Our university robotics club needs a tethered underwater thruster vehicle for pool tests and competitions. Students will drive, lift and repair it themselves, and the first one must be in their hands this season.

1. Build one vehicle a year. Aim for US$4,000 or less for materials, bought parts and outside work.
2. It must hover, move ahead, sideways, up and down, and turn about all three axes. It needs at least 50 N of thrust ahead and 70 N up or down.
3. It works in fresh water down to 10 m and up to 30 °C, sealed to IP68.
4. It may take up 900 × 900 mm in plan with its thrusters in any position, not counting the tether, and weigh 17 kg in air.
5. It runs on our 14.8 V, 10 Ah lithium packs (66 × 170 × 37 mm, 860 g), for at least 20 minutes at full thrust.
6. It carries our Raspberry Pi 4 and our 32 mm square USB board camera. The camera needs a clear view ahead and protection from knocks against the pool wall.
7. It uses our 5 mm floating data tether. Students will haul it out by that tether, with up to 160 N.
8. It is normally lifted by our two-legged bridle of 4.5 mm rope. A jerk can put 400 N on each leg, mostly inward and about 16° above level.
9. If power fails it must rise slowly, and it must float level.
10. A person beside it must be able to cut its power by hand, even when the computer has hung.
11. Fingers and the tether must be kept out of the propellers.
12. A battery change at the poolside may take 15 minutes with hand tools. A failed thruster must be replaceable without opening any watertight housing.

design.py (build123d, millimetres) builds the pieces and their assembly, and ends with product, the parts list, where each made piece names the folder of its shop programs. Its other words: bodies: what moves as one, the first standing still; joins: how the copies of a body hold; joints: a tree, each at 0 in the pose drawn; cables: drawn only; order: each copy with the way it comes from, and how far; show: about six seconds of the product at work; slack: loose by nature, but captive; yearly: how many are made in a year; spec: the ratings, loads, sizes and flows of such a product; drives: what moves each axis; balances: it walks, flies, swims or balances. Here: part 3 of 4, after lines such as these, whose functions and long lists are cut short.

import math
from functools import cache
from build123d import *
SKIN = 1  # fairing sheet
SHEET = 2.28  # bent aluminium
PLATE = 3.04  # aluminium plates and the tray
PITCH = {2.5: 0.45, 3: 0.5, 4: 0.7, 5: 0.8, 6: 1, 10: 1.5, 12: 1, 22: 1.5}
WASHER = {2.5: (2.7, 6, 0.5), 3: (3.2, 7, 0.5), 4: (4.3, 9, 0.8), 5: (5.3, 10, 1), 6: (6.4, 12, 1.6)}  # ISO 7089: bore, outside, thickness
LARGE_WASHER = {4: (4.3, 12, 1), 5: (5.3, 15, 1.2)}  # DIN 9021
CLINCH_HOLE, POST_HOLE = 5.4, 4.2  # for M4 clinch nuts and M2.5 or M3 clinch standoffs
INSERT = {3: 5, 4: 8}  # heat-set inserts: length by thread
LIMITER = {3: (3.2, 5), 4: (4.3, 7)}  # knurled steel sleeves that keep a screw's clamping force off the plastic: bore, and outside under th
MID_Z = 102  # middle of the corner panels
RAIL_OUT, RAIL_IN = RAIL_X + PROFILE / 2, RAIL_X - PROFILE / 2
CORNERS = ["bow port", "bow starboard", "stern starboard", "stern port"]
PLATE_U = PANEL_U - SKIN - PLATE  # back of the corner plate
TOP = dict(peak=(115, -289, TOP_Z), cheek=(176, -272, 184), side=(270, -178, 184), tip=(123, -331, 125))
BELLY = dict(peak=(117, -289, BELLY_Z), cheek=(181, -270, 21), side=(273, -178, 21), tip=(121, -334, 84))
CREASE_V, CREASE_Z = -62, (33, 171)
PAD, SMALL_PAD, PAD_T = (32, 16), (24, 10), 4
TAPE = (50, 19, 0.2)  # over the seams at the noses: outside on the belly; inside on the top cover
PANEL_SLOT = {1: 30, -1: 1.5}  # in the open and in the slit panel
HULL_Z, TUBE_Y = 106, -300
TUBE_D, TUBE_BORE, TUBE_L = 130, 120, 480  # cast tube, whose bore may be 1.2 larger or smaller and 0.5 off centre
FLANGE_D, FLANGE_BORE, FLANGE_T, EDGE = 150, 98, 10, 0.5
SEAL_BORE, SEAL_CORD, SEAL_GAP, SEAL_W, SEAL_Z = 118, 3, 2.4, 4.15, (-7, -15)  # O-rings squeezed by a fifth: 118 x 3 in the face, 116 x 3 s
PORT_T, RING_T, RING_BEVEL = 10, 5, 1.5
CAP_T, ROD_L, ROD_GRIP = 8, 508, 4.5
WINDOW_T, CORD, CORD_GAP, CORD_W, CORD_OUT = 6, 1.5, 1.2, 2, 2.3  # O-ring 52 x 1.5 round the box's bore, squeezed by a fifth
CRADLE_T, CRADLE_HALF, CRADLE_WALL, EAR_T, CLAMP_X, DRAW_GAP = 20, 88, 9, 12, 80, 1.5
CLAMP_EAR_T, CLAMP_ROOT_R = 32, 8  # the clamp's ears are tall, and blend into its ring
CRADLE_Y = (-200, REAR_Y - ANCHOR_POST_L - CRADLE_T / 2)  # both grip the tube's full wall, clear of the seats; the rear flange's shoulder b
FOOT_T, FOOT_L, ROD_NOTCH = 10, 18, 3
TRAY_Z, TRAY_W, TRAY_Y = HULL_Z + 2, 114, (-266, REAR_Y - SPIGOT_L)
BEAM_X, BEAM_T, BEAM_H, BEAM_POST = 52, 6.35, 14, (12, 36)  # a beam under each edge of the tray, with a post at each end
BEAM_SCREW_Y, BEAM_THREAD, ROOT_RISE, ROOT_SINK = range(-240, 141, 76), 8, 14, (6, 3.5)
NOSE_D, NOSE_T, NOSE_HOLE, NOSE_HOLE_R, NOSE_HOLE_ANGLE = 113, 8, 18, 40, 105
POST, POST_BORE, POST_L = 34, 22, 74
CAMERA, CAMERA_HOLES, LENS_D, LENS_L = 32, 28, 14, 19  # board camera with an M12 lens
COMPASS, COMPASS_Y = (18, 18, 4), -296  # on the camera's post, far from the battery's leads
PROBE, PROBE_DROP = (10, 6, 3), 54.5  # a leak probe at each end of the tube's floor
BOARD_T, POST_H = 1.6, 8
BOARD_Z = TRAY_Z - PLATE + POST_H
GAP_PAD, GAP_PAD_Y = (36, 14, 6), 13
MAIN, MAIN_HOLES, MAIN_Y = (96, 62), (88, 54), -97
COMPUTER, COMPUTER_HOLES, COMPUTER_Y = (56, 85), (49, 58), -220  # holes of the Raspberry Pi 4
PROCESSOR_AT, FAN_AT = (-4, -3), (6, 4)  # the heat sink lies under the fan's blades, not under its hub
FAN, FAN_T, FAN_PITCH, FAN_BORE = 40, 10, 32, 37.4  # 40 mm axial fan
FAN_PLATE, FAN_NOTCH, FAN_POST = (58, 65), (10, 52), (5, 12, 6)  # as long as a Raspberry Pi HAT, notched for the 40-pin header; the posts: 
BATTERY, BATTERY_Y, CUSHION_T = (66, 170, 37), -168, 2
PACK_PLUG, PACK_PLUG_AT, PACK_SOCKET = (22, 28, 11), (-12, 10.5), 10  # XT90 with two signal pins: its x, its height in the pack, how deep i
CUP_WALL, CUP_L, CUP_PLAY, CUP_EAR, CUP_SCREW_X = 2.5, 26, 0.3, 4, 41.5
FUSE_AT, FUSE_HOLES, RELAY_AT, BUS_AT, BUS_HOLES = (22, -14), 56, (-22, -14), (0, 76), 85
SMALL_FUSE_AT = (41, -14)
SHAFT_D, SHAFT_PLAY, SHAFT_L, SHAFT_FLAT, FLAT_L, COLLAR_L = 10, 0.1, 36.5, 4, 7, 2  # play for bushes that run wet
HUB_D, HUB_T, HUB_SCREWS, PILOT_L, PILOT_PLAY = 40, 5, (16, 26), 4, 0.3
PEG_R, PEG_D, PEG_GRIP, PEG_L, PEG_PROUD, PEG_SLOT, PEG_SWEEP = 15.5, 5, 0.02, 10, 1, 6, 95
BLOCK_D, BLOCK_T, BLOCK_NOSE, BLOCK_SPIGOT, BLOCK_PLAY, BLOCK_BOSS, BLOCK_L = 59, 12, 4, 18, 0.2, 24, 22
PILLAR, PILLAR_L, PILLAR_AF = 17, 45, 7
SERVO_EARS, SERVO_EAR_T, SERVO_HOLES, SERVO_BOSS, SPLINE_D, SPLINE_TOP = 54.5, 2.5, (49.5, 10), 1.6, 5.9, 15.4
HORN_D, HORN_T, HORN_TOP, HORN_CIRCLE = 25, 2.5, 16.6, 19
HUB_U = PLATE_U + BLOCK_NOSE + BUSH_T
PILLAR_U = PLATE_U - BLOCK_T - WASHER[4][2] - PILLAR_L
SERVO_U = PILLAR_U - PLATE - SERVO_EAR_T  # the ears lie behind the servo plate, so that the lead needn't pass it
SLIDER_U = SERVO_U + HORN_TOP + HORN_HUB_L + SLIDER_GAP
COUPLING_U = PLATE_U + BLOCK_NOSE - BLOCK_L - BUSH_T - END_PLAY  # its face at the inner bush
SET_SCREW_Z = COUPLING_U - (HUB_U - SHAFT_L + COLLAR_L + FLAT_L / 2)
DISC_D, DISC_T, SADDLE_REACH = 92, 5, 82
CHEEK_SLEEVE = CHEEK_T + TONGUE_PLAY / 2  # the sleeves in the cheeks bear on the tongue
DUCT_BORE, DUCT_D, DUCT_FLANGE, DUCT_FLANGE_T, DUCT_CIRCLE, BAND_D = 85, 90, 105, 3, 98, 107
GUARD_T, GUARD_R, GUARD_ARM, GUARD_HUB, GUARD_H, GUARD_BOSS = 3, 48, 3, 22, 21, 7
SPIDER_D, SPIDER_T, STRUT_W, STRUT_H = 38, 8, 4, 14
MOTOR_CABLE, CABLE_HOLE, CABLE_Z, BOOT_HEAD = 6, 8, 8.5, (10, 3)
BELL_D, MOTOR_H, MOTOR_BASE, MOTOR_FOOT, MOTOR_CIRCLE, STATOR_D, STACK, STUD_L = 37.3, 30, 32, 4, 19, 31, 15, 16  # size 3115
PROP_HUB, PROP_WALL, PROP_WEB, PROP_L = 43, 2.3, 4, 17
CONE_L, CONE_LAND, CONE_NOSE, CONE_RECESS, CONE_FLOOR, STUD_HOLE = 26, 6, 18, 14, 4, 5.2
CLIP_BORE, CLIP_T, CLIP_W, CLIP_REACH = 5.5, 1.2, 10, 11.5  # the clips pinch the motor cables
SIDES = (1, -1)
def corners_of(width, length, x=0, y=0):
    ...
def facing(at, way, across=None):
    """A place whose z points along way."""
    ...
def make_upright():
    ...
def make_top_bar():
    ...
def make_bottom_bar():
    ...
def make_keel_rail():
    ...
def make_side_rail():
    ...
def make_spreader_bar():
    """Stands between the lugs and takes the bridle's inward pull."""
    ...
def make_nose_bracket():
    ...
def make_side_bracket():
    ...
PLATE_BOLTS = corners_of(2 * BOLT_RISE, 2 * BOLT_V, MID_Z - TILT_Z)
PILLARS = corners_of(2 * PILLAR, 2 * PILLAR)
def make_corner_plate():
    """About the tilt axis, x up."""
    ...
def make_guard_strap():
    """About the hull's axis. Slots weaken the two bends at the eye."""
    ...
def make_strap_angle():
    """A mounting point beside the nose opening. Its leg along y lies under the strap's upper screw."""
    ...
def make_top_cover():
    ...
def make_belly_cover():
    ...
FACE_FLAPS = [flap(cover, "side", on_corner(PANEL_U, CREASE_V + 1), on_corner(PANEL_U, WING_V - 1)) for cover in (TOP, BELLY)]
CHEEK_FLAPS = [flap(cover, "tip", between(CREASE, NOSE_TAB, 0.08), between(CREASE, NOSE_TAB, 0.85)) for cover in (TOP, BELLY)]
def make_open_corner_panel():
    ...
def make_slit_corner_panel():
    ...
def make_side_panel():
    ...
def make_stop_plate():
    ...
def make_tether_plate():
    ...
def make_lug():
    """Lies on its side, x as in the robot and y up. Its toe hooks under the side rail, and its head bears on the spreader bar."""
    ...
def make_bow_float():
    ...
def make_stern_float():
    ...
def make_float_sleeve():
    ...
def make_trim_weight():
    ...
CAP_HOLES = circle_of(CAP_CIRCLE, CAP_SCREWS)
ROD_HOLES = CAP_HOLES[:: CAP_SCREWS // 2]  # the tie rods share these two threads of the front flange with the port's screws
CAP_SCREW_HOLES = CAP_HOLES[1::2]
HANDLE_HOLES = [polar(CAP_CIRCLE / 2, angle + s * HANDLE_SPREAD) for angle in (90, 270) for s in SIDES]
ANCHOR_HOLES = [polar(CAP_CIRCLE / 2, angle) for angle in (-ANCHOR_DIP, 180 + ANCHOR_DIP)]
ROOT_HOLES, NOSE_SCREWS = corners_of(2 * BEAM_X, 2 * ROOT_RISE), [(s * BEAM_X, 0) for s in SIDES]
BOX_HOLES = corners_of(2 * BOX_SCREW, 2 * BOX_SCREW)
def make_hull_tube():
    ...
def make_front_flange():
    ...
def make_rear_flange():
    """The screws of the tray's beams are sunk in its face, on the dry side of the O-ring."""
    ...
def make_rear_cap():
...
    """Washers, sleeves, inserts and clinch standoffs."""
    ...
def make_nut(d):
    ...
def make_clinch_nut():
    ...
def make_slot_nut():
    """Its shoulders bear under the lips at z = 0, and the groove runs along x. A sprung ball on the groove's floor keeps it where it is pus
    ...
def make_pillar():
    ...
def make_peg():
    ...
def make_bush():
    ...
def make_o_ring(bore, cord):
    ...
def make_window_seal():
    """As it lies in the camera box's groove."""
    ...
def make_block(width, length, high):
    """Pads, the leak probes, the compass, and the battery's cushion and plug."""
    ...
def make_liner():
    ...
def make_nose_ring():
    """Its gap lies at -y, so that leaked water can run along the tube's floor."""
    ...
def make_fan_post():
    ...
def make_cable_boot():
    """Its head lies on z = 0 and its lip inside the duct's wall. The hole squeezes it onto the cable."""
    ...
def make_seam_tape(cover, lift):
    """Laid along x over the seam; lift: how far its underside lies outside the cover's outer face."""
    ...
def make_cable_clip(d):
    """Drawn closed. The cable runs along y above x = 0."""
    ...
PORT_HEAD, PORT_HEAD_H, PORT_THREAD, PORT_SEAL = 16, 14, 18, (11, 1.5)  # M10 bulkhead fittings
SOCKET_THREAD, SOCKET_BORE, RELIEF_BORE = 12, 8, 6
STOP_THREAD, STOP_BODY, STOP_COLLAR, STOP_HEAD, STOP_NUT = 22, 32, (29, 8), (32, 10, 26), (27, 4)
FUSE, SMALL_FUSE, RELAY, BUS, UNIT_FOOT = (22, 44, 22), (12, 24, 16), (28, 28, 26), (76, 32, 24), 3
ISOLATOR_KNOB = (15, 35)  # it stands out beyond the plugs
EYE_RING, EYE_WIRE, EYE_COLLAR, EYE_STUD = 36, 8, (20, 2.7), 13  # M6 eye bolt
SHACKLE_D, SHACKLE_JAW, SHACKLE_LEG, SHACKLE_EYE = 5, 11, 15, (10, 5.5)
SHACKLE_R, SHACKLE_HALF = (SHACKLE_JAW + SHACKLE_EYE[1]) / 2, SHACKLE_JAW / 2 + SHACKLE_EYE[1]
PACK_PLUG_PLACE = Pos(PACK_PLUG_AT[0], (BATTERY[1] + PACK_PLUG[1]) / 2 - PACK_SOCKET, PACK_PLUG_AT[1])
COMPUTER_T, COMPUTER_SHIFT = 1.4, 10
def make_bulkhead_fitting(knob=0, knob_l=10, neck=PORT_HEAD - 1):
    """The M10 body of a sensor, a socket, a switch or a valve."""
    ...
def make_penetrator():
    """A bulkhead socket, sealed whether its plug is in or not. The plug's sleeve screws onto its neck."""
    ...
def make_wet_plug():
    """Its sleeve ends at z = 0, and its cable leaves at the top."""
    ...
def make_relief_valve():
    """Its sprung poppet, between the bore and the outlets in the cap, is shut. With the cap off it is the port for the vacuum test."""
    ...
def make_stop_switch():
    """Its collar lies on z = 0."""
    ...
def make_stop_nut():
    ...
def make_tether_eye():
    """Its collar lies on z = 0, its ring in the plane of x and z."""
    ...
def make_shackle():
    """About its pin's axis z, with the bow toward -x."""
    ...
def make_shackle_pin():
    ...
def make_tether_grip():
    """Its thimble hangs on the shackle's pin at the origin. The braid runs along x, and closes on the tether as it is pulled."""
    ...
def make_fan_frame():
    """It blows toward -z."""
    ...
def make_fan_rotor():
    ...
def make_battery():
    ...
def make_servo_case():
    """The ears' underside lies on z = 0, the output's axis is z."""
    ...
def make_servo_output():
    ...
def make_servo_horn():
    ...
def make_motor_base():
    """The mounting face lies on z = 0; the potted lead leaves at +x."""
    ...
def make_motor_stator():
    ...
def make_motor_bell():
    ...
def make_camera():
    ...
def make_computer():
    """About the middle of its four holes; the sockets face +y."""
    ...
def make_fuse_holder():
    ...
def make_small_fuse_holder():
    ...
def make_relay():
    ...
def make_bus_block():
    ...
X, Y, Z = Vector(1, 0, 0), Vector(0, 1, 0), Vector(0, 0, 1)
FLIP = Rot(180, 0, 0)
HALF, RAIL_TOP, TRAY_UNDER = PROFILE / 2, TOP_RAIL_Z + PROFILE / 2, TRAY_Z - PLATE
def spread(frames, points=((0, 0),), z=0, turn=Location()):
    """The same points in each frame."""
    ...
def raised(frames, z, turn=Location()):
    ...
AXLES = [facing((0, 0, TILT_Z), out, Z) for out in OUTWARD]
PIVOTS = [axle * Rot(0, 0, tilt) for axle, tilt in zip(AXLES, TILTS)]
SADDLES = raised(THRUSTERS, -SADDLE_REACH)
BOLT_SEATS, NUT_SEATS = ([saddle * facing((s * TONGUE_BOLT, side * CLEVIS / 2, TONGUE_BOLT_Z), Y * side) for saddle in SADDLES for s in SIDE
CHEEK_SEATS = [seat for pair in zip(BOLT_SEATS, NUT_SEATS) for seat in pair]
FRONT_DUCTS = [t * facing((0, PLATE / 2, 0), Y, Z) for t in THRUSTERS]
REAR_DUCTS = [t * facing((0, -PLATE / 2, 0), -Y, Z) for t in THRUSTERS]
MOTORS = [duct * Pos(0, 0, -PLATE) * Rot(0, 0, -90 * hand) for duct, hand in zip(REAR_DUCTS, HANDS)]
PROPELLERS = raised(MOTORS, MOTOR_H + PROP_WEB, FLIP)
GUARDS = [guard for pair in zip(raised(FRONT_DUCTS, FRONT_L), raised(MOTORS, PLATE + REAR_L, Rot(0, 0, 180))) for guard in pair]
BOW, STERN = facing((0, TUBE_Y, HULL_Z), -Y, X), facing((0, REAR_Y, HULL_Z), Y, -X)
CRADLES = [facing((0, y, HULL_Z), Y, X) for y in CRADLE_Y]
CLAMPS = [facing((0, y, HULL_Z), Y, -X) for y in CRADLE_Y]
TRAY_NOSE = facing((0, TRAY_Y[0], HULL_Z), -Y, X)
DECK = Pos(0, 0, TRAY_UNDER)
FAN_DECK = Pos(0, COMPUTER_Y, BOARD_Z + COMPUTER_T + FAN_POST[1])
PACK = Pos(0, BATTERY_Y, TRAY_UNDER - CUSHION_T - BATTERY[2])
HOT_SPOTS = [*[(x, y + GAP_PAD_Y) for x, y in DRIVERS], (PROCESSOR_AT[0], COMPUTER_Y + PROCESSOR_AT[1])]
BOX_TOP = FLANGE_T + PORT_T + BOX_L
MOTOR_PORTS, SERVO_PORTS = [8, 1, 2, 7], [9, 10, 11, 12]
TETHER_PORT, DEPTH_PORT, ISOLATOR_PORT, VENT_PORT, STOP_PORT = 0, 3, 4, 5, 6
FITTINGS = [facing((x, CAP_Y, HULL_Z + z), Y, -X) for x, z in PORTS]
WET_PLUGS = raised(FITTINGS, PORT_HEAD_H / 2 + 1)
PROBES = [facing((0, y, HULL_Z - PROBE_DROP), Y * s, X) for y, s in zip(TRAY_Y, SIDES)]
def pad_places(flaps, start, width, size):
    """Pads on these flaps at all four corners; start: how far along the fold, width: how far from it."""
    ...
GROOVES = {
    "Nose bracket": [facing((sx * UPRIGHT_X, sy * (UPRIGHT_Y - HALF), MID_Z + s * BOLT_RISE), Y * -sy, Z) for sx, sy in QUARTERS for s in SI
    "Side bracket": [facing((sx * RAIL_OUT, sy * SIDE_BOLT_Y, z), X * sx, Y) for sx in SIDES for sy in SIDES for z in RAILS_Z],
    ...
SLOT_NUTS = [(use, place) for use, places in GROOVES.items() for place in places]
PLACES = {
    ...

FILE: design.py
    "Face pad": pad_places(FACE_FLAPS, 7, 2.5, PAD),
    "Cheek pad": pad_places(CHEEK_FLAPS, 14, 2.5, PAD),
    "Small pad": pad_places(FACE_FLAPS, PANEL_SLOT[1] / 2 - CREASE_V + 1, 1.5, SMALL_PAD),
    "Side panel": [facing((s * RAIL_OUT, 0, MID_Z), X * s, Y) for s in SIDES],
    "Side panel screw": raised(GROOVES["Side panel"], SKIN),
    "Hull cradle": CRADLES,
    "Hull clamp": CLAMPS,
    "Liner": CRADLES + CLAMPS,
    "Cradle insert": [facing((s * CLAMP_X, y, HULL_Z), Z) for y in CRADLE_Y for s in SIDES],
    "Cradle washer": raised(GROOVES["Cradle"], FOOT_T),
    "Cradle screw": raised(GROOVES["Cradle"], FOOT_T + WASHER[4][2]),
    "Clamp washer": [facing((s * CLAMP_X, y, HULL_Z + CLAMP_EAR_T), Z) for y in CRADLE_Y for s in SIDES],
    "Clamp screw": [facing((s * CLAMP_X, y, HULL_Z + CLAMP_EAR_T + WASHER[4][2]), Z) for y in CRADLE_Y for s in SIDES],
    "Anchor insert": spread([STERN], ANCHOR_HOLES),
    "Anchor screw": spread([STERN], ANCHOR_HOLES, FLANGE_T + CAP_T),
    "Hull tube": [BOW * FLIP],
    "Front flange": [BOW],
    "Rear flange": [STERN],
    "Radial seal": [end * Pos(0, 0, z) for end in (BOW, STERN) for z in SEAL_Z],
    "Face seal": raised([BOW, STERN], FLANGE_T - SEAL_GAP / 2),
    "Port": raised([BOW], FLANGE_T),
    "Port ring": raised([BOW], FLANGE_T + PORT_T),
    "Port washer": spread([BOW], CAP_HOLES, FLANGE_T + PORT_T + RING_T),
    "Port screw": spread([BOW], CAP_HOLES, FLANGE_T + PORT_T + RING_T + WASHER[3][2]),
    "Camera box": raised([BOW], FLANGE_T + PORT_T),
    "Window seal": raised([BOW], BOX_TOP - CORD_GAP / 2),
    "Camera window": raised([BOW], BOX_TOP),
    "Window washer": spread([BOW], BOX_HOLES, BOX_TOP + WINDOW_T),
    "Window screw": spread([BOW], BOX_HOLES, BOX_TOP + WINDOW_T + WASHER[2.5][2]),
    "Rear cap": raised([STERN], FLANGE_T),
    "Handle": raised([STERN, STERN * Rot(0, 0, 180)], FLANGE_T + CAP_T),
    "Cap screw": spread([STERN], CAP_SCREW_HOLES, FLANGE_T + CAP_T) + spread([STERN], HANDLE_HOLES, FLANGE_T + CAP_T + SHEET),
    "Tie rod": spread([STERN], ROD_HOLES, ROD_L - TUBE_L - ROD_GRIP),
    "Tie rod nut": spread([STERN], ROD_HOLES, FLANGE_T + CAP_T),
    "Motor penetrator": [FITTINGS[k] for k in MOTOR_PORTS],
    "Servo penetrator": [FITTINGS[k] for k in SERVO_PORTS],
    "Tether penetrator": [FITTINGS[TETHER_PORT]],
    "Stop penetrator": [FITTINGS[STOP_PORT]],
    "Motor plug": [WET_PLUGS[k] for k in MOTOR_PORTS],
    "Servo plug": [WET_PLUGS[k] for k in SERVO_PORTS],
    "Tether plug": [WET_PLUGS[TETHER_PORT]],
    "Stop plug": [WET_PLUGS[STOP_PORT]],
    "Depth sensor": [FITTINGS[DEPTH_PORT]],
    "Relief valve": [FITTINGS[VENT_PORT]],
    "Isolator": [FITTINGS[ISOLATOR_PORT]],
    "Fitting seal": raised(FITTINGS, 0.4 * PORT_SEAL[1]),
    "Fitting nut": raised(FITTINGS, -CAP_T, FLIP),
    "Leak probe": PROBES,
    "Tray": [Pos(0, 0, TRAY_Z)],
    "Tray beam": [facing((s * BEAM_X - BEAM_T / 2, 0, HULL_Z), X, Y) for s in SIDES],
    "Tray screw": spread([DECK], BEAM_SCREWS, PLATE),
    "Beam screw": spread([STERN], ROOT_HOLES, FLANGE_T - ROOT_SINK[1]),
    "Tray nose": [TRAY_NOSE],
    "Nose ring": raised([TRAY_NOSE], EDGE),
    "Nose sleeve": spread([TRAY_NOSE], NOSE_SCREWS),
    "Nose washer": spread([TRAY_NOSE], NOSE_SCREWS, NOSE_T),
    "Tray nose screw": spread([TRAY_NOSE], NOSE_SCREWS, NOSE_T + WASHER[3][2]),
    "Camera": raised([TRAY_NOSE], POST_L),
    "Camera screw": spread([TRAY_NOSE], corners_of(CAMERA_HOLES, CAMERA_HOLES), POST_L + BOARD_T),
    "Compass": [Pos(0, COMPASS_Y, HULL_Z + POST / 2)],
    "Board post": spread([DECK], BOARD_POSTS),
    "Board screw": spread([DECK], BOARD_POSTS, POST_H + BOARD_T),
    "Computer post": spread([DECK], COMPUTER_POSTS),
    "Fan post": spread([DECK], COMPUTER_POSTS, POST_H + COMPUTER_T),
    "Fan plate": [FAN_DECK],
    "Computer screw": spread([FAN_DECK], corners_of(*COMPUTER_HOLES), SHEET),
    "Fan frame": spread([FAN_DECK], [FAN_AT], SHEET),
    "Fan rotor": spread([FAN_DECK], [FAN_AT], SHEET),
    "Fan screw": spread([FAN_DECK], FAN_SCREWS, SHEET + FAN_T),
    "Motor controller": spread([DECK], DRIVERS, POST_H),
    "Gap pad": [Pos(x, y, (TRAY_Z + BOARD_Z - GAP_PAD[2]) / 2) for x, y in HOT_SPOTS],
    "Main board": [Pos(0, MAIN_Y, BOARD_Z)],
    "Computer": [Pos(0, COMPUTER_Y, BOARD_Z)],
    "Battery cushion": [Pos(0, BATTERY_Y, TRAY_UNDER - CUSHION_T)],
    "Battery": [PACK],
    "Battery plug": [PACK * PACK_PLUG_PLACE],
    "Battery cup": [facing((0, BATTERY_Y - s * CUP_Y, TRAY_UNDER), Y * s, X * s) for s in SIDES],
    "Cup washer": spread([DECK], CUP_SCREWS, -CUP_EAR, FLIP),
    "Cup screw": spread([DECK], CUP_SCREWS, -CUP_EAR - WASHER[3][2], FLIP),
    "Fuse holder": spread([DECK], [FUSE_AT], 0, FLIP),
    "Small fuse holder": spread([DECK], [SMALL_FUSE_AT], 0, FLIP),
    "Relay": spread([DECK], [RELAY_AT], 0, FLIP),
    "Bus block": spread([DECK], [BUS_AT], 0, FLIP),
    "Unit screw": spread([DECK], UNIT_SCREWS, -UNIT_FOOT, FLIP),
    "Corner plate": raised(AXLES, PLATE_U),
    "Corner screw": spread(AXLES, PLATE_BOLTS, PLATE_U + PLATE),
    "Bearing block": raised(AXLES, PLATE_U),
    "Bush": [axle * place for axle in AXLES for place in (Pos(0, 0, PLATE_U + BLOCK_NOSE), Pos(0, 0, PLATE_U + BLOCK_NOSE - BLOCK_L) * FLIP)],
    "Block sleeve": spread(AXLES, PILLARS, PLATE_U - BLOCK_T),
    "Pillar washer": spread(AXLES, PILLARS, PLATE_U - BLOCK_T, FLIP),
    "Pillar": spread(AXLES, PILLARS, PILLAR_U),
    "Block screw": spread(AXLES, PILLARS, PLATE_U + PLATE),
    "Servo plate": raised(AXLES, PILLAR_U - PLATE),
    "Pillar screw": spread(AXLES, PILLARS, PILLAR_U - PLATE, FLIP),
    "Servo case": raised(AXLES, SERVO_U),
    "Servo washer": spread(AXLES, EAR_HOLES, SERVO_U, FLIP),
    "Servo screw": spread(AXLES, EAR_HOLES, SERVO_U - WASHER[3][2], FLIP),
    "Servo output": raised(PIVOTS, SERVO_U),
    "Servo horn": raised(PIVOTS, SERVO_U),
    "Spline screw": raised(PIVOTS, SERVO_U + HORN_TOP),
    "Horn screw": spread(PIVOTS, HORN_HOLES, SERVO_U + HORN_TOP - HORN_T, FLIP),
    "Horn hub": raised(PIVOTS, SERVO_U + HORN_TOP, Rot(0, 0, 90)),
    "Slider": raised(PIVOTS, SLIDER_U),
    "Coupling": raised(PIVOTS, COUPLING_U, FLIP),
    "Set screw": [pivot * facing((SHAFT_FLAT + 8, 0, COUPLING_U - SET_SCREW_Z), X) for pivot in PIVOTS],
    "Pivot shaft": raised(PIVOTS, HUB_U),
    "Stop peg": spread(PIVOTS, [(-PEG_R, 0)], HUB_U + HUB_T + PEG_PROUD, FLIP),
    "Saddle": SADDLES,
    "Saddle sleeve": spread(SADDLES, HUB_HOLES),
    "Saddle washer": spread(SADDLES, HUB_HOLES, DISC_T),
    "Saddle screw": spread(SADDLES, HUB_HOLES, DISC_T + LARGE_WASHER[4][2]),
    "Tongue sleeve": raised(CHEEK_SEATS, -CHEEK_SLEEVE),
    "Tongue washer": CHEEK_SEATS,
    "Tongue bolt": raised(BOLT_SEATS, LARGE_WASHER[4][2]),
    "Tongue nut": raised(NUT_SEATS, LARGE_WASHER[4][2]),
    "Duct plate": raised(REAR_DUCTS, -PLATE),
    "Front duct": FRONT_DUCTS,
    "Rear duct": raised(MOTORS, PLATE, Rot(0, 0, -90)),
    "Cable boot": [motor * facing((DUCT_D / 2, 0, PLATE + CABLE_Z), X) for motor in MOTORS],
    "Front duct sleeve": spread(FRONT_DUCTS, FRONT_SCREWS + DUCT_BOLTS),
    "Rear duct sleeve": spread(REAR_DUCTS, DUCT_BOLTS),
    "Front duct washer": spread(FRONT_DUCTS, FRONT_SCREWS, DUCT_FLANGE_T),
    "Front duct screw": spread(FRONT_DUCTS, FRONT_SCREWS, DUCT_FLANGE_T + WASHER[3][2]),
    "Duct bolt washer": spread(REAR_DUCTS, DUCT_BOLTS, DUCT_FLANGE_T),
    "Duct bolt": spread(REAR_DUCTS, DUCT_BOLTS, DUCT_FLANGE_T + WASHER[3][2]),
    "Duct nut washer": spread(FRONT_DUCTS, DUCT_BOLTS, DUCT_FLANGE_T),
    "Duct nut": spread(FRONT_DUCTS, DUCT_BOLTS, DUCT_FLANGE_T + WASHER[3][2], Rot(0, 0, 30)),
    "Mouth guard": GUARDS,
    "Guard screw": spread(GUARDS, GUARD_SCREWS, GUARD_T),
    "Motor base": MOTORS,
    "Motor stator": MOTORS,
    "Motor bell": MOTORS,
    "Motor sleeve": spread(FRONT_DUCTS, MOTOR_SCREWS),
    "Motor washer": spread(FRONT_DUCTS, MOTOR_SCREWS, SPIDER_T),
    "Motor screw": spread(FRONT_DUCTS, MOTOR_SCREWS, SPIDER_T + WASHER[3][2]),
    "Right propeller": PROPELLERS[0::2],
    "Left propeller": PROPELLERS[1::2],
    "Propeller washer": raised(MOTORS, MOTOR_H + PROP_WEB + CONE_FLOOR),
    "Propeller nut": raised(MOTORS, MOTOR_H + PROP_WEB + CONE_FLOOR + WASHER[5][2]),
    "Tail cone": raised(MOTORS, MOTOR_H + PROP_WEB),
}


def placed(name, piece):
    return [place * piece for place in PLACES[name]]


if __name__ == "__main__":
    assembly = Compound(children=[
        *placed("Keel rail", make_keel_rail()),  # Keel rail
        *placed("Bottom bar", make_bottom_bar()),  # Bottom bar
        *placed("Upright", make_upright()),  # Upright
        *placed("Top bar", make_top_bar()),  # Top bar
        *placed("Side rail", make_side_rail()),  # Side rail
        *placed("Keel washer", make_sleeve(*LARGE_WASHER[5])),  # Keel washer
        *placed("Keel screw", make_button_screw(5, 30)),  # Keel screw
        *placed("Frame washer", make_sleeve(*LARGE_WASHER[5])),  # Frame washer
        *placed("Frame screw", make_button_screw(5, 30)),  # Frame screw
        *placed("Slot nut", make_slot_nut()),  # Slot nut
        *placed("Nose bracket", make_nose_bracket()),  # Nose bracket
        *placed("Side bracket", make_side_bracket()),  # Side bracket
        *placed("Clinch nut", make_clinch_nut()),  # Clinch nut
        *placed("Nose bracket screw", make_button_screw(4, 8)),  # Nose bracket screw
        *placed("Side bracket screw", make_button_screw(4, 8)),  # Side bracket screw
        *placed("Guard strap", make_guard_strap()),  # Guard strap
        *placed("Strap angle", make_strap_angle()),  # Strap angle
        *placed("Strap screw", make_button_screw(4, 8)),  # Strap screw
        *placed("Lug", make_lug()),  # Lug
        *placed("Lug washer", make_sleeve(*WASHER[4])),  # Lug washer
        *placed("Lug screw", make_cap_screw(4, 16)),  # Lug screw
        *placed("Spreader bar", make_spreader_bar()),  # Spreader bar
        *placed("Spreader washer", make_sleeve(*WASHER[5])),  # Spreader washer
        *placed("Spreader screw", make_cap_screw(5, 35)),  # Spreader screw
        *placed("Bow float", make_bow_float()),  # Bow float
        *placed("Stern float", make_stern_float()),  # Stern float
        *placed("Float sleeve", make_float_sleeve()),  # Float sleeve
        *placed("Float washer", make_sleeve(*LARGE_WASHER[4])),  # Float washer
        *placed("Float screw", make_cap_screw(4, 100)),  # Float screw
        *placed("Float pad", make_block(*PAD, PAD_T)),  # Float pad
        *placed("Trim weight", make_trim_weight()),  # Trim weight
        *placed("Weight washer", make_sleeve(*WASHER[4])),  # Weight washer
        *placed("Weight screw", make_cap_screw(4, 16)),  # Weight screw
        *placed("Motor cable clip", make_cable_clip(CLIP_BORE)),  # Motor cable clip
        *placed("Clip screw", make_button_screw(4, 8)),  # Clip screw
        *placed("Tether plate", make_tether_plate()),  # Tether plate
        *placed("Tether eye", make_tether_eye()),  # Tether eye
        *placed("Eye washer", make_sleeve(*WASHER[6])),  # Eye washer
        *placed("Eye nut", make_nut(6)),  # Eye nut
        *placed("Shackle", make_shackle()),  # Shackle
        *placed("Shackle pin", make_shackle_pin()),  # Shackle pin
        *placed("Tether grip", make_tether_grip()),  # Tether grip
        *placed("Stop plate", make_stop_plate()),  # Stop plate
        *placed("Gusset screw", make_button_screw(4, 8)),  # Gusset screw
        *placed("Stop switch", make_stop_switch()),  # Stop switch
        *placed("Stop nut", make_stop_nut()),  # Stop nut
        *placed("Top cover", make_top_cover()),  # Top cover
        *placed("Belly cover", make_belly_cover()),  # Belly cover
        *placed("Top tape", make_seam_tape(TOP, -SKIN - TAPE[2])),  # Top tape
        *placed("Belly tape", make_seam_tape(BELLY, 0)),  # Belly tape
        *placed("Belly screw", make_button_screw(4, 6)),  # Belly screw
        *placed("Open corner panel", make_open_corner_panel()),  # Open corner panel
        *placed("Slit corner panel", make_slit_corner_panel()),  # Slit corner panel
        *placed("Panel screw", make_button_screw(3, 5)),  # Panel screw
        *placed("Face pad", make_block(*PAD, PAD_T)),  # Face pad
        *placed("Cheek pad", make_block(*PAD, PAD_T)),  # Cheek pad
        *placed("Small pad", make_block(*SMALL_PAD, PAD_T)),  # Small pad
        *placed("Side panel", make_side_panel()),  # Side panel
        *placed("Side panel screw", make_button_screw(4, 6)),  # Side panel screw
        *placed("Hull cradle", make_hull_cradle()),  # Hull cradle
        *placed("Hull clamp", make_hull_clamp()),  # Hull clamp
        *placed("Liner", make_liner()),  # Liner
        *placed("Cradle insert", make_sleeve(4, 5, -INSERT[4])),  # Cradle insert
        *placed("Cradle washer", make_sleeve(*WASHER[4])),  # Cradle washer
        *placed("Cradle screw", make_cap_screw(4, 16)),  # Cradle screw
        *placed("Clamp washer", make_sleeve(*WASHER[4])),  # Clamp washer
        *placed("Clamp screw", make_cap_screw(4, 40)),  # Clamp screw
        *placed("Anchor insert", make_sleeve(3, 4, -INSERT[3])),  # Anchor insert
        *placed("Anchor screw", make_cap_screw(3, 25)),  # Anchor screw
        *placed("Hull tube", make_hull_tube()),  # Hull tube
        *placed("Front flange", make_front_flange()),  # Front flange
        *placed("Rear flange", make_rear_flange()),  # Rear flange
        *placed("Radial seal", make_o_ring(SEAL_BORE, SEAL_CORD)),  # Radial seal
        *placed("Face seal", make_o_ring(SEAL_BORE, SEAL_CORD)),  # Face seal
        *placed("Port", make_port()),  # Port
        *placed("Port ring", make_port_ring()),  # Port ring
        *placed("Port washer", make_sleeve(*WASHER[3])),  # Port washer
        *placed("Port screw", make_cap_screw(3, 20)),  # Port screw
        *placed("Camera box", make_camera_box()),  # Camera box
        *placed("Window seal", make_window_seal()),  # Window seal
        *placed("Camera window", make_camera_window()),  # Camera window
        *placed("Window washer", make_sleeve(*WASHER[2.5])),  # Window washer
        *placed("Window screw", make_cap_screw(2.5, 16)),  # Window screw
        *placed("Rear cap", make_rear_cap()),  # Rear cap
        *placed("Handle", make_handle()),  # Handle
        *placed("Cap screw", make_cap_screw(3, 16)),  # Cap screw
        *placed("Tie rod", make_rod(3, ROD_L)),  # Tie rod
        *placed("Tie rod nut", make_nut(3)),  # Tie rod nut
        *placed("Motor penetrator", make_penetrator()),  # Motor penetrator
        *placed("Servo penetrator", make_penetrator()),  # Servo penetrator
        *placed("Tether penetrator", make_penetrator()),  # Tether penetrator
        *placed("Stop penetrator", make_penetrator()),  # Stop penetrator
        *placed("Motor plug", make_wet_plug()),  # Motor plug
        *placed("Servo plug", make_wet_plug()),  # Servo plug
        *placed("Tether plug", make_wet_plug()),  # Tether plug
        *placed("Stop plug", make_wet_plug()),  # Stop plug
        *placed("Depth sensor", make_bulkhead_fitting()),  # Depth sensor
        *placed("Relief valve", make_relief_valve()),  # Relief valve
        *placed("Isolator", make_bulkhead_fitting(*ISOLATOR_KNOB)),  # Isolator
        *placed("Fitting seal", make_o_ring(*PORT_SEAL)),  # Fitting seal
        *placed("Fitting nut", make_nut(10)),  # Fitting nut
        *placed("Leak probe", make_block(*PROBE)),  # Leak probe
        *placed("Tray", make_tray()),  # Tray

        *placed("Tray beam", make_tray_beam()),  # Tray beam
        *placed("Tray screw", make_button_screw(3, 10)),  # Tray screw
        *placed("Beam screw", make_cap_screw(3, 35)),  # Beam screw
        *placed("Tray nose", make_tray_nose()),  # Tray nose
        *placed("Nose ring", make_nose_ring()),  # Nose ring
        *placed("Nose sleeve", make_sleeve(*LIMITER[3], NOSE_T)),  # Nose sleeve
        *placed("Nose washer", make_sleeve(*WASHER[3])),  # Nose washer
        *placed("Tray nose screw", make_button_screw(3, 14)),  # Tray nose screw
        *placed("Camera", make_camera()),  # Camera
        *placed("Camera screw", make_tapping_screw(2.2, 6.5)),  # Camera screw
        *placed("Compass", make_block(*COMPASS)),  # Compass
        *placed("Board post", make_sleeve(3, POST_HOLE, POST_H)),  # Board post
        *placed("Board screw", make_button_screw(3, 6)),  # Board screw
        *placed("Computer post", make_sleeve(2.5, POST_HOLE, POST_H)),  # Computer post
        *placed("Fan post", make_fan_post()),  # Fan post
        *placed("Fan plate", make_fan_plate()),  # Fan plate
        *placed("Computer screw", make_cap_screw(2.5, 6)),  # Computer screw
        *placed("Fan frame", make_fan_frame()),  # Fan frame
        *placed("Fan rotor", make_fan_rotor()),  # Fan rotor
        *placed("Fan screw", make_button_screw(3, 14)),  # Fan screw
        *placed("Motor controller", make_motor_controller()),  # Motor controller
        *placed("Gap pad", make_block(*GAP_PAD)),  # Gap pad
        *placed("Main board", make_main_board()),  # Main board
        *placed("Computer", make_computer()),  # Computer
        *placed("Battery cushion", make_block(*BATTERY[:2], CUSHION_T)),  # Battery cushion
        *placed("Battery", make_battery()),  # Battery
        *placed("Battery plug", make_block(*PACK_PLUG)),  # Battery plug
        *placed("Battery cup", make_battery_cup()),  # Battery cup
        *placed("Cup washer", make_sleeve(*WASHER[3])),  # Cup washer
        *placed("Cup screw", make_cap_screw(3, 8)),  # Cup screw
        *placed("Fuse holder", make_fuse_holder()),  # Fuse holder
        *placed("Small fuse holder", make_small_fuse_holder()),  # Small fuse holder
        *placed("Relay", make_relay()),  # Relay
        *placed("Bus block", make_bus_block()),  # Bus block
        *placed("Unit screw", make_button_screw(3, 6)),  # Unit screw
        *placed("Corner plate", make_corner_plate()),  # Corner plate
        *placed("Corner screw", make_button_screw(4, 8)),  # Corner screw
        *placed("Bearing block", make_bearing_block()),  # Bearing block
        *placed("Bush", make_bush()),  # Bush
        *placed("Block sleeve", make_sleeve(*LIMITER[4], BLOCK_T)),  # Block sleeve
        *placed("Pillar washer", make_sleeve(*WASHER[4])),  # Pillar washer
        *placed("Pillar", make_pillar()),  # Pillar
        *placed("Block screw", make_button_screw(4, 20)),  # Block screw
        *placed("Servo plate", make_servo_plate()),  # Servo plate
        *placed("Pillar screw", make_button_screw(4, 10)),  # Pillar screw
        *placed("Servo case", make_servo_case()),  # Servo case
        *placed("Servo washer", make_sleeve(*WASHER[3])),  # Servo washer
        *placed("Servo screw", make_cap_screw(3, 6)),  # Servo screw
        *placed("Servo output", make_servo_output()),  # Servo output
        *placed("Servo horn", make_servo_horn()),  # Servo horn
        *placed("Spline screw", make_button_screw(3, 6)),  # Spline screw
        *placed("Horn screw", make_button_screw(3, 8)),  # Horn screw
        *placed("Horn hub", make_horn_hub()),  # Horn hub
        *placed("Slider", make_slider()),  # Slider
        *placed("Coupling", make_coupling()),  # Coupling
        *placed("Set screw", make_set_screw(5, 8)),  # Set screw
        *placed("Pivot shaft", make_pivot_shaft()),  # Pivot shaft
        *placed("Stop peg", make_peg()),  # Stop peg
        *placed("Saddle", make_saddle()),  # Saddle
        *placed("Saddle sleeve", make_sleeve(*LIMITER[4], DISC_T)),  # Saddle sleeve
        *placed("Saddle washer", make_sleeve(*LARGE_WASHER[4])),  # Saddle washer
        *placed("Saddle screw", make_cap_screw(4, 12)),  # Saddle screw
        *placed("Tongue sleeve", make_sleeve(*LIMITER[4], CHEEK_SLEEVE)),  # Tongue sleeve
        *placed("Tongue washer", make_sleeve(*LARGE_WASHER[4])),  # Tongue washer
        *placed("Tongue bolt", make_cap_screw(4, 22)),  # Tongue bolt
        *placed("Tongue nut", make_nut(4)),  # Tongue nut
        *placed("Duct plate", make_duct_plate()),  # Duct plate
        *placed("Front duct", make_front_duct()),  # Front duct
        *placed("Rear duct", make_rear_duct()),  # Rear duct
        *placed("Cable boot", make_cable_boot()),  # Cable boot
        *placed("Front duct sleeve", make_sleeve(*LIMITER[3], DUCT_FLANGE_T)),  # Front duct sleeve
        *placed("Rear duct sleeve", make_sleeve(*LIMITER[3], DUCT_FLANGE_T)),  # Rear duct sleeve
        *placed("Front duct washer", make_sleeve(*WASHER[3])),  # Front duct washer
        *placed("Front duct screw", make_cap_screw(3, 8)),  # Front duct screw
        *placed("Duct bolt washer", make_sleeve(*WASHER[3])),  # Duct bolt washer
        *placed("Duct bolt", make_cap_screw(3, 16)),  # Duct bolt
        *placed("Duct nut washer", make_sleeve(*WASHER[3])),  # Duct nut washer
        *placed("Duct nut", make_nut(3)),  # Duct nut
        *placed("Mouth guard", make_mouth_guard()),  # Mouth guard
        *placed("Guard screw", make_tapping_screw(2.9, 9.5)),  # Guard screw
        *placed("Motor base", make_motor_base()),  # Motor base
        *placed("Motor stator", make_motor_stator()),  # Motor stator
        *placed("Motor bell", make_motor_bell()),  # Motor bell
        *placed("Motor sleeve", make_sleeve(*LIMITER[3], SPIDER_T)),  # Motor sleeve
        *placed("Motor washer", make_sleeve(*WASHER[3])),  # Motor washer
        *placed("Motor screw", make_cap_screw(3, 12)),  # Motor screw
        *placed("Right propeller", make_right_propeller()),  # Right propeller
        *placed("Left propeller", make_left_propeller()),  # Left propeller
        *placed("Propeller washer", make_sleeve(*WASHER[5])),  # Propeller washer
        *placed("Propeller nut", make_nut(5)),  # Propeller nut
        *placed("Tail cone", make_tail_cone()),  # Tail cone
    ])


# ---------------------------------------------------------------- product

YELLOW, BLACK = "#dde23c plastic", "black plastic"
SERVO = "underwater servo, standard size, oil-filled, shaft seal, IP68 to 30 m, digital, metal gears, 270 deg, 7.4 V 2.5 A stall, 3.2 N m"
FAN_NAME = "axial fan 40 x 40 x 10, 5 V, 11 m3/h"
TAPE_NAME = "waterproof self-adhesive tape, clear, 19 wide"
MOTOR = "flooded brushless outrunner motor 3115, 400 KV, 14.8 V 20 A, epoxy-coated stator, stainless bearings"


def made(folder, material, finish):
    return {"folder": folder, "material": material, "finish": finish}


def stainless(name):
    return {"bought": name, "material": "stainless steel 304", "finish": "stainless steel"}


def nitrile(name):
    return {"bought": name, "material": "rubber NBR", "finish": "black rubber"}


def unit(name, material, finish, grams, threads=()):
    return {"bought": name, "material": material, "finish": finish, "grams": grams, **({"threads": threads} if threads else {})}


def tapped(d, holes, start, end, male=False):
    return [{"male": male, "d": d, "pitch": PITCH[d], "from": [x, y, start], "to": [x, y, end]} for x, y in holes]


def fitting(name, finish, grams):
    return unit(name, "aluminium 6061-T6", finish, grams, tapped(10, [(0, 0)], 0, -PORT_THREAD, male=True))


def penetrator(poles):
    socket = fitting(f"underwater bulkhead socket M10 with leads, keyed, {poles}, IP68 to 100 m", "red anodised", 11)
    return {**socket, "threads": socket["threads"] + tapped(SOCKET_THREAD, [(0, 0)], PORT_HEAD_H / 2, PORT_HEAD_H, male=True)}


def wet_plug(poles):
    return unit(f"underwater cable plug with screwed sleeve M12 x 1, keyed, {poles}, IP68 to 100 m", "PA6-GF30", BLACK, 7, tapped(SOCKET_THREAD, [(0, 0)], 0, PORT_HEAD_H / 2 - 1))


def limiter(thread, length):
    bore, outside = LIMITER[thread]
    grams = round(0.0079 * math.pi / 4 * (outside**2 - bore**2) * length, 2)
    return unit(f"knurled compression limiter M{thread} x {length:g}, bore {bore}, for a hole of {outside}, stainless", "stainless steel 304", "stainless steel", grams)


LARGE_M4 = unit("large washer DIN9021 M4, 12 x 1, stainless", "stainless steel 304", "stainless steel", 0.8)
PIECES = {
    "Keel rail": made("keel_rail", "aluminium 6063-T6", "anodised aluminium"),
    "Bottom bar": made("bottom_bar", "aluminium 6063-T6", "anodised aluminium"),
    "Upright": made("upright", "aluminium 6063-T6", "anodised aluminium"),
    "Top bar": made("top_bar", "aluminium 6063-T6", "anodised aluminium"),
    "Side rail": made("side_rail", "aluminium 6063-T6", "anodised aluminium"),
    "Keel washer": unit("large washer DIN9021 M5, 15 x 1.2, stainless", "stainless steel 304", "stainless steel", 1.5),
    "Keel screw": stainless("ISO7380 M5x30"),
    "Frame washer": unit("large washer DIN9021 M5, 15 x 1.2, stainless", "stainless steel 304", "stainless steel", 1.5),
    "Frame screw": stainless("ISO7380 M5x30"),
    "Slot nut": unit("slide-in slot nut with sprung ball for profile 20, slot 6, M4, stainless", "stainless steel 304", "stainless steel", 3.4, tapped(4, [(0, 0)], T_NUT["neck_h"], -T_NUT["thick"])),
    "Nose bracket": made("nose_bracket", "aluminium 5052-H32", "aluminium"),
    "Side bracket": made("side_bracket", "aluminium 5052-H32", "aluminium"),
    "Clinch nut": stainless("CLINCH M4"),
    "Nose bracket screw": stainless("ISO7380 M4x8"),
    "Side bracket screw": stainless("ISO7380 M4x8"),
    "Guard strap": made("guard_strap", "stainless steel 304", "stainless steel"),
    "Strap angle": made("strap_angle", "stainless steel 304", "stainless steel"),
    "Strap screw": stainless("ISO7380 M4x8"),
    "Lug": made("lug", "PETG", "#c8503c plastic"),
    "Lug washer": stainless("ISO7089 M4"),
    "Lug screw": stainless("ISO4762 M4x16"),
    "Spreader bar": made("spreader_bar", "aluminium 6063-T6", "anodised aluminium"),
    "Spreader washer": stainless("ISO7089 M5"),
    "Spreader screw": stainless("ISO4762 M5x35"),
    "Bow float": made("bow_float", "foam", "dark grey plastic"),
    "Stern float": made("stern_float", "foam", "dark grey plastic"),
    "Float sleeve": made("float_sleeve", "aluminium 6063-T6", "aluminium"),
    "Float washer": LARGE_M4,
    "Float screw": stainless("ISO4762 M4x100"),
    "Float pad": unit("self-adhesive hook-and-loop pad pair 32 x 16", "fabric", BLACK, 0.6),
    "Trim weight": made("trim_weight", "stainless steel 316", "stainless steel"),
    "Weight washer": stainless("ISO7089 M4"),
    "Weight screw": stainless("ISO4762 M4x16"),
    "Motor cable clip": unit("nylon cable clamp, 5.5 bore, screwed with M4", "PA6", BLACK, 0.7),
    "Clip screw": stainless("ISO7380 M4x8"),
    "Tether plate": made("tether_plate", "aluminium 5052-H32", "aluminium"),
    "Tether eye": unit("eye bolt M6, 75 kg, stainless A2", "stainless steel 304", "stainless steel", 45, tapped(6, [(0, 0)], 0, -EYE_STUD, male=True)),
    "Eye washer": stainless("ISO7089 M6"),
    "Eye nut": stainless("ISO7040 M6"),
    "Shackle": unit("D-shackle 5 mm, 80 kg, stainless", "stainless steel 316", "stainless steel", 13, tapped(SHACKLE_D, [(0, 0)], -SHACKLE_JAW / 2, -SHACKLE_HALF)),
    "Shackle pin": unit("screw pin for D-shackle 5 mm, stainless", "stainless steel 316", "stainless steel", 5, tapped(SHACKLE_D, [(0, 0)], -SHACKLE_JAW - 3, -2 * SHACKLE_HALF, male=True)),
    "Tether grip": unit("braided aramid cable grip with thimble eye, for 4 to 6 mm cable, braid 100 long, 400 N working load", "fabric", "black fabric", 7),
    "Stop plate": made("stop_plate", "aluminium 5052-H32", "aluminium"),
    "Gusset screw": stainless("ISO7380 M4x8"),
    "Stop switch": unit("underwater latching mushroom stop switch, 22 mm, pressure-balanced, IP68 to 30 m, two break contacts, 24 V 5 A", "acetal (POM)", "red plastic", 40, tapped(STOP_THREAD, [(0, 0)], 0, -STOP_BODY / 2, male=True)),
    "Stop nut": unit("panel nut M22 x 1.5, 27 across flats", "PA6-GF30", BLACK, 1.4, tapped(STOP_THREAD, [(0, 0)], 0, STOP_NUT[1])),
    "Top cover": made("top_cover", "ABS", YELLOW),
    "Belly cover": made("belly_cover", "ABS", YELLOW),
    "Top tape": unit(TAPE_NAME, "PET", "clear", 0.2),
    "Belly tape": unit(TAPE_NAME, "PET", "clear", 0.2),
    "Belly screw": stainless("ISO7380 M4x6"),
    "Open corner panel": made("open_corner_panel", "ABS", YELLOW),
    "Slit corner panel": made("slit_corner_panel", "ABS", YELLOW),
    "Panel screw": stainless("ISO7380 M3x5"),
    "Face pad": unit("self-adhesive hook-and-loop pad pair 32 x 16", "fabric", BLACK, 0.6),
    "Cheek pad": unit("self-adhesive hook-and-loop pad pair 32 x 16", "fabric", BLACK, 0.6),
    "Small pad": unit("self-adhesive hook-and-loop pad pair 24 x 10", "fabric", BLACK, 0.3),
    "Side panel": made("side_panel", "ABS", YELLOW),
    "Side panel screw": stainless("ISO7380 M4x6"),
    "Hull cradle": made("hull_cradle", "PETG", BLACK),
    "Hull clamp": made("hull_clamp", "PETG", BLACK),
    "Liner": unit("self-adhesive solid EPDM strip 18 x 2, 50 Shore A", "rubber EPDM", "black rubber", 8),
    "Cradle insert": {"bought": "INSERT M4x8"},
    "Cradle washer": stainless("ISO7089 M4"),
    "Cradle screw": stainless("ISO4762 M4x16"),
    "Clamp washer": stainless("ISO7089 M4"),
    "Clamp screw": stainless("ISO4762 M4x40"),
    "Anchor insert": {"bought": "INSERT M3x5"},
    "Anchor screw": stainless("ISO4762 M3x25"),
    "Hull tube": made("hull_tube", "acrylic", "clear"),
    "Front flange": made("front_flange", "aluminium 6061-T6", "anodised aluminium"),
    "Rear flange": made("rear_flange", "aluminium 6061-T6", "anodised aluminium"),
    "Radial seal": nitrile("ORING 116x3"),
    "Face seal": nitrile("ORING 118x3"),
    "Port": made("port", "acrylic", "clear"),
    "Port ring": made("port_ring", "aluminium 6061-T6", "anodised aluminium"),
    "Port washer": stainless("ISO7089 M3"),
    "Port screw": stainless("ISO4762 M3x20"),
    "Camera box": made("camera_box", "acrylic", "clear"),
    "Window seal": unit("silicone O-ring, 1.5 cord, 168 round, 50 Shore A", "silicone", "clear", 0.4),
    "Camera window": made("camera_window", "acrylic", "clear"),
    "Window washer": stainless("ISO7089 M2.5"),
    "Window screw": stainless("ISO4762 M2.5x16"),
    "Rear cap": made("rear_cap", "aluminium 6061-T6", "anodised aluminium"),
    "Handle": made("handle", "aluminium 5052-H32", "aluminium"),
    "Cap screw": stainless("ISO4762 M3x16"),
    "Tie rod": stainless(f"ROD M3x{ROD_L}"),
    "Tie rod nut": stainless("ISO10511 M3"),
    "Motor penetrator": penetrator("3 poles, 20 A"),
    "Servo penetrator": penetrator("3 poles, 5 A"),
    "Tether penetrator": penetrator("4 poles, 1 A"),
    "Stop penetrator": penetrator("4 poles, 5 A"),
    "Motor plug": wet_plug("3 poles, 20 A"),
    "Servo plug": wet_plug("3 poles, 5 A"),
    "Tether plug": wet_plug("4 poles, 1 A"),
    "Stop plug": wet_plug("4 poles, 5 A"),
    "Depth sensor": fitting("bulkhead pressure sensor M10, IP68, 30 bar, I2C, 3.3 V", "black anodised", 14),
    "Relief valve": fitting("bulkhead pressure relief valve M10 with vacuum test port, opens outward at 0.7 bar, 6 mm passage, IP68", "black anodised", 15),
    "Isolator": fitting("bulkhead rotary switch M10 with long knob, IP68, 30 V 5 A", "red anodised", 26),
    "Fitting seal": nitrile("ORING 11x1.5"),
    "Fitting nut": stainless("ISO4035 M10"),
    "Leak probe": unit("self-adhesive leak sensor probe, 3.3 V", "FR4", "blue plastic", 0.5),
    "Tray": made("tray", "aluminium 5052-H32", "aluminium"),
    "Tray beam": made("tray_beam", "aluminium 5052-H32", "aluminium"),
    "Tray screw": stainless("ISO7380 M3x10"),
    "Beam screw": stainless("ISO4762 M3x35"),
    "Tray nose": made("tray_nose", "PETG", BLACK),
    "Nose ring": unit("self-adhesive foam strip 6 x 5, faced with felt", "foam", "dark grey felt", 1.5),
    "Nose sleeve": limiter(3, NOSE_T),
    "Nose washer": stainless("ISO7089 M3"),
    "Tray nose screw": stainless("ISO7380 M3x14"),
    "Camera": unit("USB board camera 32 x 32 with M12 lens and lead with USB-A plug, 5 V 1 W", "FR4", BLACK, 14),
    "Camera screw": stainless("TAPPING 2.2x6.5"),
    "Compass": unit("self-adhesive three-axis magnetometer module, I2C, 3.3 V", "FR4", BLACK, 2),
    "Board post": {"bought": "STANDOFF M3x8"},
    "Board screw": stainless("ISO7380 M3x6"),
    "Computer post": {"bought": "STANDOFF M2.5x8"},
    "Fan post": unit("male-female hexagon standoff M2.5 x 12 + 6, 5 across flats, brass", "brass C360", "brass", 2.2,
                     tapped(2.5, [(0, 0)], 0, -FAN_POST[2], male=True) + tapped(2.5, [(0, 0)], FAN_POST[1], FAN_POST[1] - FAN_POST[2] + 1)),
    "Fan plate": made("fan_plate", "aluminium 5052-H32", "aluminium"),
    "Computer screw": stainless("ISO4762 M2.5x6"),
    "Fan frame": unit(FAN_NAME, "PBT-GF30", BLACK, 9.9),
    "Fan rotor": unit(FAN_NAME, "PBT-GF30", "dark grey plastic", 6.8),
    "Fan screw": stainless("ISO7380 M3x14"),
    "Motor controller": made("motor_controller", "FR4", "green plastic"),
    "Gap pad": unit("self-adhesive thermal gap pad 36 x 14 x 6, 3 W/mK", "rubber", "light blue rubber", 8),
    "Main board": made("main_board", "FR4", "green plastic"),
    "Computer": unit("single-board computer Raspberry Pi 4, 5 V 7 W, with heat sink", "FR4", "green plastic", 50),
    "Battery cushion": unit("self-adhesive neoprene foam pad 66 x 170 x 2", "foam", "black rubber", 4),
    "Battery": unit("lithium polymer battery pack 14.8 V 10 Ah, 10 C, with XT90 (2+2) socket and a protection board that balances the cells, cuts off by its own thermistor, and is on only while its enable loop is closed",
                    "lithium cells", "blue plastic", 860),
    "Battery plug": unit("XT90 (2+2) cable plug, keyed, 45 A, with two signal pins", "PA6", "yellow plastic", 9),
    "Battery cup": made("battery_cup", "PETG", BLACK),
    "Cup washer": stainless("ISO7089 M3"),
    "Cup screw": stainless("ISO4762 M3x8"),
    "Fuse holder": unit("MIDI fuse holder with fuse, 32 V 40 A", "PA6-GF30", BLACK, 35),
    "Small fuse holder": unit("mini blade fuse holder with fuse, 32 V 5 A, with mounting tab", "PA6-GF30", BLACK, 7),
    "Relay": unit("power relay 70 A, coil 12 V 2 W, with mounting tab", "PA6-GF30", BLACK, 40),
    "Bus block": unit("fuse block with four 15 A mini blade fuses, one of 3 A and a negative bus bar of 7 ways, 32 V 100 A", "PA6-GF30", BLACK, 85),
    "Unit screw": stainless("ISO7380 M3x6"),
    "Corner plate": made("corner_plate", "aluminium 5052-H32", "aluminium"),
    "Corner screw": stainless("ISO7380 M4x8"),
    "Bearing block": made("bearing_block", "acetal (POM)", "white plastic"),
    "Bush": unit("flanged plain bush 10 x 12 x 7, flange 18, acetal with solid lubricant, for use under water", "acetal (POM)", "dark grey plastic", 0.56),
    "Block sleeve": limiter(4, BLOCK_T),
    "Pillar washer": stainless("ISO7089 M4"),
    "Pillar": unit("hexagon standoff M4 x 45, female-female, 7 across flats, stainless", "stainless steel 304", "stainless steel", 13.2, tapped(4, [(0, 0)], 0, 10) + tapped(4, [(0, 0)], PILLAR_L, PILLAR_L - 10)),
    "Block screw": stainless("ISO7380 M4x20"),
    "Servo plate": made("servo_plate", "aluminium 5052-H32", "aluminium"),
    "Pillar screw": stainless("ISO7380 M4x10"),
    "Servo case": unit(SERVO, "aluminium 6061-T6", "black anodised", 66),
    "Servo washer": stainless("ISO7089 M3"),
    "Servo screw": stainless("ISO4762 M3x6"),
    "Servo output": unit(SERVO, "stainless steel 304", "stainless steel", 2, tapped(3, [(0, 0)], SPLINE_TOP, SPLINE_TOP - 6)),
    "Servo horn": unit("round aluminium servo horn, 25 teeth, 25 across", "aluminium 6061-T6", "red anodised", 3.3),
    "Spline screw": stainless("ISO7380 M3x6"),
    "Horn screw": stainless("ISO7380 M3x8"),
    "Horn hub": made("horn_hub", "aluminium 6061-T6", "anodised aluminium"),
    "Slider": made("slider", "acetal (POM)", BLACK),
    "Coupling": made("coupling", "aluminium 6061-T6", "anodised aluminium"),
    "Set screw": stainless("ISO4026 M5x8"),
    "Pivot shaft": made("pivot_shaft", "stainless steel 316", "stainless steel"),
    "Stop peg": stainless("ISO2338 5x10"),
    "Saddle": made("saddle", "PETG", BLACK),
    "Saddle sleeve": limiter(4, DISC_T),
    "Saddle washer": LARGE_M4,
    "Saddle screw": stainless("ISO4762 M4x12"),
    "Tongue sleeve": limiter(4, CHEEK_SLEEVE),
    "Tongue washer": LARGE_M4,
    "Tongue bolt": stainless("ISO4762 M4x22"),
    "Tongue nut": stainless("ISO10511 M4"),
    "Duct plate": made("duct_plate", "aluminium 5052-H32", "aluminium"),
    "Front duct": made("front_duct", "PETG", BLACK),
    "Rear duct": made("rear_duct", "PETG", BLACK),
    "Cable boot": unit("rubber strain-relief grommet that grips a 6 mm cable in an 8 mm hole", "rubber EPDM", "black rubber", 0.3),
    "Front duct sleeve": limiter(3, DUCT_FLANGE_T),
    "Rear duct sleeve": limiter(3, DUCT_FLANGE_T),
    "Front duct washer": stainless("ISO7089 M3"),
    "Front duct screw": stainless("ISO4762 M3x8"),
    "Duct bolt washer": stainless("ISO7089 M3"),
    "Duct bolt": stainless("ISO4762 M3x16"),
    "Duct nut washer": stainless("ISO7089 M3"),
    "Duct nut": stainless("ISO10511 M3"),
    "Mouth guard": made("mouth_guard", "PETG", BLACK),
    "Guard screw": stainless("TAPPING 2.9x9.5"),
    "Motor base": unit(MOTOR, "aluminium 7075-T6", "black anodised", 16, tapped(3, MOTOR_SCREWS, 0, MOTOR_FOOT)),
    "Motor stator": unit(MOTOR, "copper on silicon steel", "copper", 48),
    "Motor bell": unit(MOTOR, "aluminium and steel", "black anodised", 50, tapped(5, [(0, 0)], MOTOR_H, MOTOR_H + STUD_L, male=True)),
    "Motor sleeve": limiter(3, SPIDER_T),
    "Motor washer": stainless("ISO7089 M3"),
    "Motor screw": stainless("ISO4762 M3x12"),
    "Right propeller": made("right_propeller", "PETG", BLACK),
    "Left propeller": made("left_propeller", "PETG", BLACK),
    "Propeller washer": stainless("ISO7089 M5"),
    "Propeller nut": stainless("ISO7040 M5"),
    "Tail cone": made("tail_cone", "acetal (POM)", BLACK),
}


def copies(name, part=0, of=1):
    """The names of a piece's copies, or of one of so many equal shares of them."""
    share = len(PLACES[name]) // of
    return [f"{name}-{k + 1}" for k in range(part * share, (part + 1) * share)]


def one(name, k):
    return f"{name}-{k + 1}"


def by_hand(names, k):
    """At corner k: the copy of the piece for that corner's hand."""
    return one(names[k % 2], k // 2)


def place_of(copy):
    name, _, number = copy.rpartition("-")
    return PLACES[name][int(number) - 1]


def way_of(place):
    return Plane(place).z_dir


def point(place, *at):
    return (place * Pos(*at)).position


def listed(vector):
    return [round(v, 4) for v in vector]


PANELS, PROPS, FLOATS = ("Open corner panel", "Slit corner panel"), ("Right propeller", "Left propeller"), ("Bow float", "Stern float")
TILTING = ["Servo output", "Servo horn", "Spline screw", "Horn screw", "Horn hub", "Slider", "Coupling", "Set screw", "Pivot shaft", "Stop peg", "Saddle", "Saddle screw", "Tongue bolt", "Tongue nut",
           "Duct plate", "Front duct", "Rear duct", "Cable boot", "Front duct screw", "Duct bolt", "Duct nut", "Mouth guard", "Guard screw", "Motor base", "Motor stator", "Motor screw",
           "Saddle sleeve", "Saddle washer", "Tongue sleeve", "Tongue washer", "Front duct sleeve", "Front duct washer", "Rear duct sleeve", "Duct bolt washer", "Duct nut washer", "Motor sleeve", "Motor washer"]
SLEEVED = {"Block sleeve": "Bearing block", "Saddle sleeve": "Saddle", "Tongue sleeve": "Saddle", "Front duct sleeve": "Front duct", "Motor sleeve": "Front duct", "Rear duct sleeve": "Rear duct"}
BODIES = {"frame": copies("Keel rail"), "fan rotor": copies("Fan rotor"), "tether grip": copies("Tether grip")}
for k, corner in enumerate(CORNERS):
    BODIES[f"{corner} duct"] = [copy for name in TILTING for copy in copies(name, k, 4)]
    BODIES[f"{corner} rotor"] = [one("Motor bell", k), by_hand(PROPS, k), one("Propeller washer", k), one("Propeller nut", k), one("Tail cone", k)]

# "glue" is two-part acrylic cement between the annealed camera box and port, and elsewhere the backing of pads and tapes; a hook-and-loop pair peels apart for service
# Screws that clamp steel sleeves are tightened to 1.5 N m (M4) or 0.6 (M3); where a washer bears on plastic alone, to 0.8 (M5), 0.5 (M4) or 0.25 (M3), which keeps it under 15 MPa
# The hull clamps' screws are tightened to 0.2 N m only, so that the acrylic tube stays round
# The window's screws are only nipped up, at 0.05 N m: the water presses the window onto its O-ring
JOINS = [["Camera box-1", "Port-1", "glue"], ["Battery cushion-1", "Tray-1", "glue"]]
JOINS += [["Leak probe-1", "Tray nose-1", "glue"], ["Leak probe-2", "Rear flange-1", "glue"], ["Compass-1", "Tray nose-1", "glue"]]
JOINS += [[post, "Tray-1", "press"] for post in copies("Board post") + copies("Computer post")]
JOINS += [[sleeve, "Tray nose-1", "press"] for sleeve in copies("Nose sleeve")] + [[insert, "Hull cradle-2", "press"] for insert in copies("Anchor insert")]
JOINS += [["Nose ring-1", "Tray nose-1", "glue"], ["Battery plug-1", "Battery-1", "press"], ["Shackle-1", "Tether eye-1", "linked"]]
JOINS += [[pad, "Tray-1", "glue"] for pad in copies("Gap pad")]
for k in range(2):
    JOINS += [[insert, one("Hull cradle", k), "press"] for insert in copies("Cradle insert", k, 2)]
    JOINS += [[one("Liner", k), one("Hull cradle", k), "glue"], [one("Liner", k + 2), one("Hull clamp", k), "glue"], [one("Liner", k + 2), "Hull tube-1", "clamp"]]
for k in range(4):
    JOINS += [[nut, one(name, k), "press"] for j, name in enumerate(("Nose bracket", "Side bracket")) for nut in copies("Clinch nut", 2 * k + j, 8)]
    JOINS += [[one("Cable boot", k), one("Rear duct", k), "press"], [one("Top tape", k), "Top cover-1", "glue"], [one("Belly tape", k), "Belly cover-1", "glue"]]
    JOINS += [[bush, one("Bearing block", k), "press"] for bush in copies("Bush", k, 4)]
    JOINS += [[sleeve, one(holder, k), "press"] for name, holder in SLEEVED.items() for sleeve in copies(name, k, 4)]
    JOINS += [[one("Stop peg", k), one("Pivot shaft", k), "press"], [one("Float pad", k), by_hand(FLOATS, k), "glue"], [one("Float pad", k), "Top cover-1", "glue"]]
    for name in ("Face pad", "Cheek pad", "Small pad"):
        for pad, cover in zip(copies(name, k, 4), ("Top cover-1", "Belly cover-1")):
            JOINS += [[pad, by_hand(PANELS, k), "glue"], [pad, cover, "glue"]]


# ---------------------------------------------------------------- order of assembly


def put(names, way=None, travel=0):
    return [{"put": [names] if isinstance(names, str) else names, **({"from": listed(way), "travel": travel} if travel else {})}]


def fit(name, travel, part=0, of=1, sign=1):
    """These copies go in along their own z; those that come from the same side, in one step."""
    steps = {}
    for copy in copies(name, part, of):
        steps.setdefault(tuple(listed(way_of(place_of(copy)) * sign)), []).append(copy)
    return [step for way, names in steps.items() for step in put(names, way, travel)]


def group(name, steps, way, travel):
    return [{"group": name, "steps": steps}, *put(f"@{name}", way, travel)]


def slot_nuts(uses, way, end, side=0):
    """They slide in from the open end of their profile, which lies so far along that way; the farthest first."""
    nuts = [(end - place.position.dot(way), k) for k, (use, place) in enumerate(SLOT_NUTS) if use in uses and place.position.X * side >= 0]
    return [step for depth, k in sorted(nuts, reverse=True) for step in put(one("Slot nut", k), way, round(depth + T_NUT["length"]))]


def sealed_flange(name, k):
    return [*put(one(name, 0)), *fit("Face seal", 10, k, 2), *fit("Radial seal", 30, k, 2, sign=-1)]


def hull_steps():
    """The tube with its closed bow end and the tie rods. It stays in the frame."""
    port = [*put("Port-1"), *fit("Camera box", 10), *fit("Window seal", 10), *fit("Camera window", 10), *fit("Window washer", 10), *fit("Window screw", 20)]
    return [*put("Hull tube-1"), *group("front flange", sealed_flange("Front flange", 0), -Y, 30), *group("port", port, -Y, 20), *fit("Port ring", 70), *fit("Port washer", 10), *fit("Port screw", 30), *fit("Tie rod", 20)]


def drawer_steps():
    """Rear flange, rear cap and tray with all the electrics. The leads are plugged in while it lies open on the bench."""
    nose = [*put("Tray nose-1"), *fit("Nose sleeve", 10, sign=-1), *fit("Nose ring", 10, sign=-1), *fit("Camera", 15), *fit("Camera screw", 12), *fit("Compass", 10), *fit("Leak probe", 10, 0, 2)]
    fittings = [name for name in PLACES if name.endswith("penetrator")] + ["Depth sensor", "Relief valve", "Isolator"]
    cap = [*put("Rear cap-1"), *fit("Fitting seal", 10), *put([copy for name in fittings for copy in copies(name)], Y, 30), *fit("Fitting nut", 20)]
    return [*put("Tray-1"), *fit("Board post", 12, sign=-1), *fit("Computer post", 12, sign=-1), *put(copies("Tray beam"), -Z, 30), *fit("Tray screw", 12),
            *group("tray nose", nose, -Y, 20), *fit("Nose washer", 10), *fit("Tray nose screw", 16),
            *group("rear flange", [*sealed_flange("Rear flange", 1), *fit("Leak probe", 10, 1, 2)], Y, 20), *fit("Beam screw", 42),
            *fit("Gap pad", 20), *fit("Motor controller", 20), *fit("Main board", 20), *fit("Board screw", 12), *fit("Computer", 20), *fit("Fan post", 20),
            *fit("Fan plate", 10), *fit("Computer screw", 12), *put(["Fan frame-1", "Fan rotor-1"], Z, 10), *fit("Fan screw", 16),
            *fit("Fuse holder", 40), *fit("Small fuse holder", 40), *fit("Relay", 40), *fit("Bus block", 40), *fit("Unit screw", 12),
            *group("rear cap", cap, Y, 30), *fit("Handle", 10), *fit("Cap screw", 20),
            *fit("Battery cushion", 20, sign=-1), *fit("Battery", 50, sign=-1), *put(copies("Battery cup"), -Z, 60), *fit("Cup washer", 12), *fit("Cup screw", 12),
            {"put": ["Battery plug-1"], "path": [listed(Y * (PACK_SOCKET + 4)), listed(Z * -40)]}]
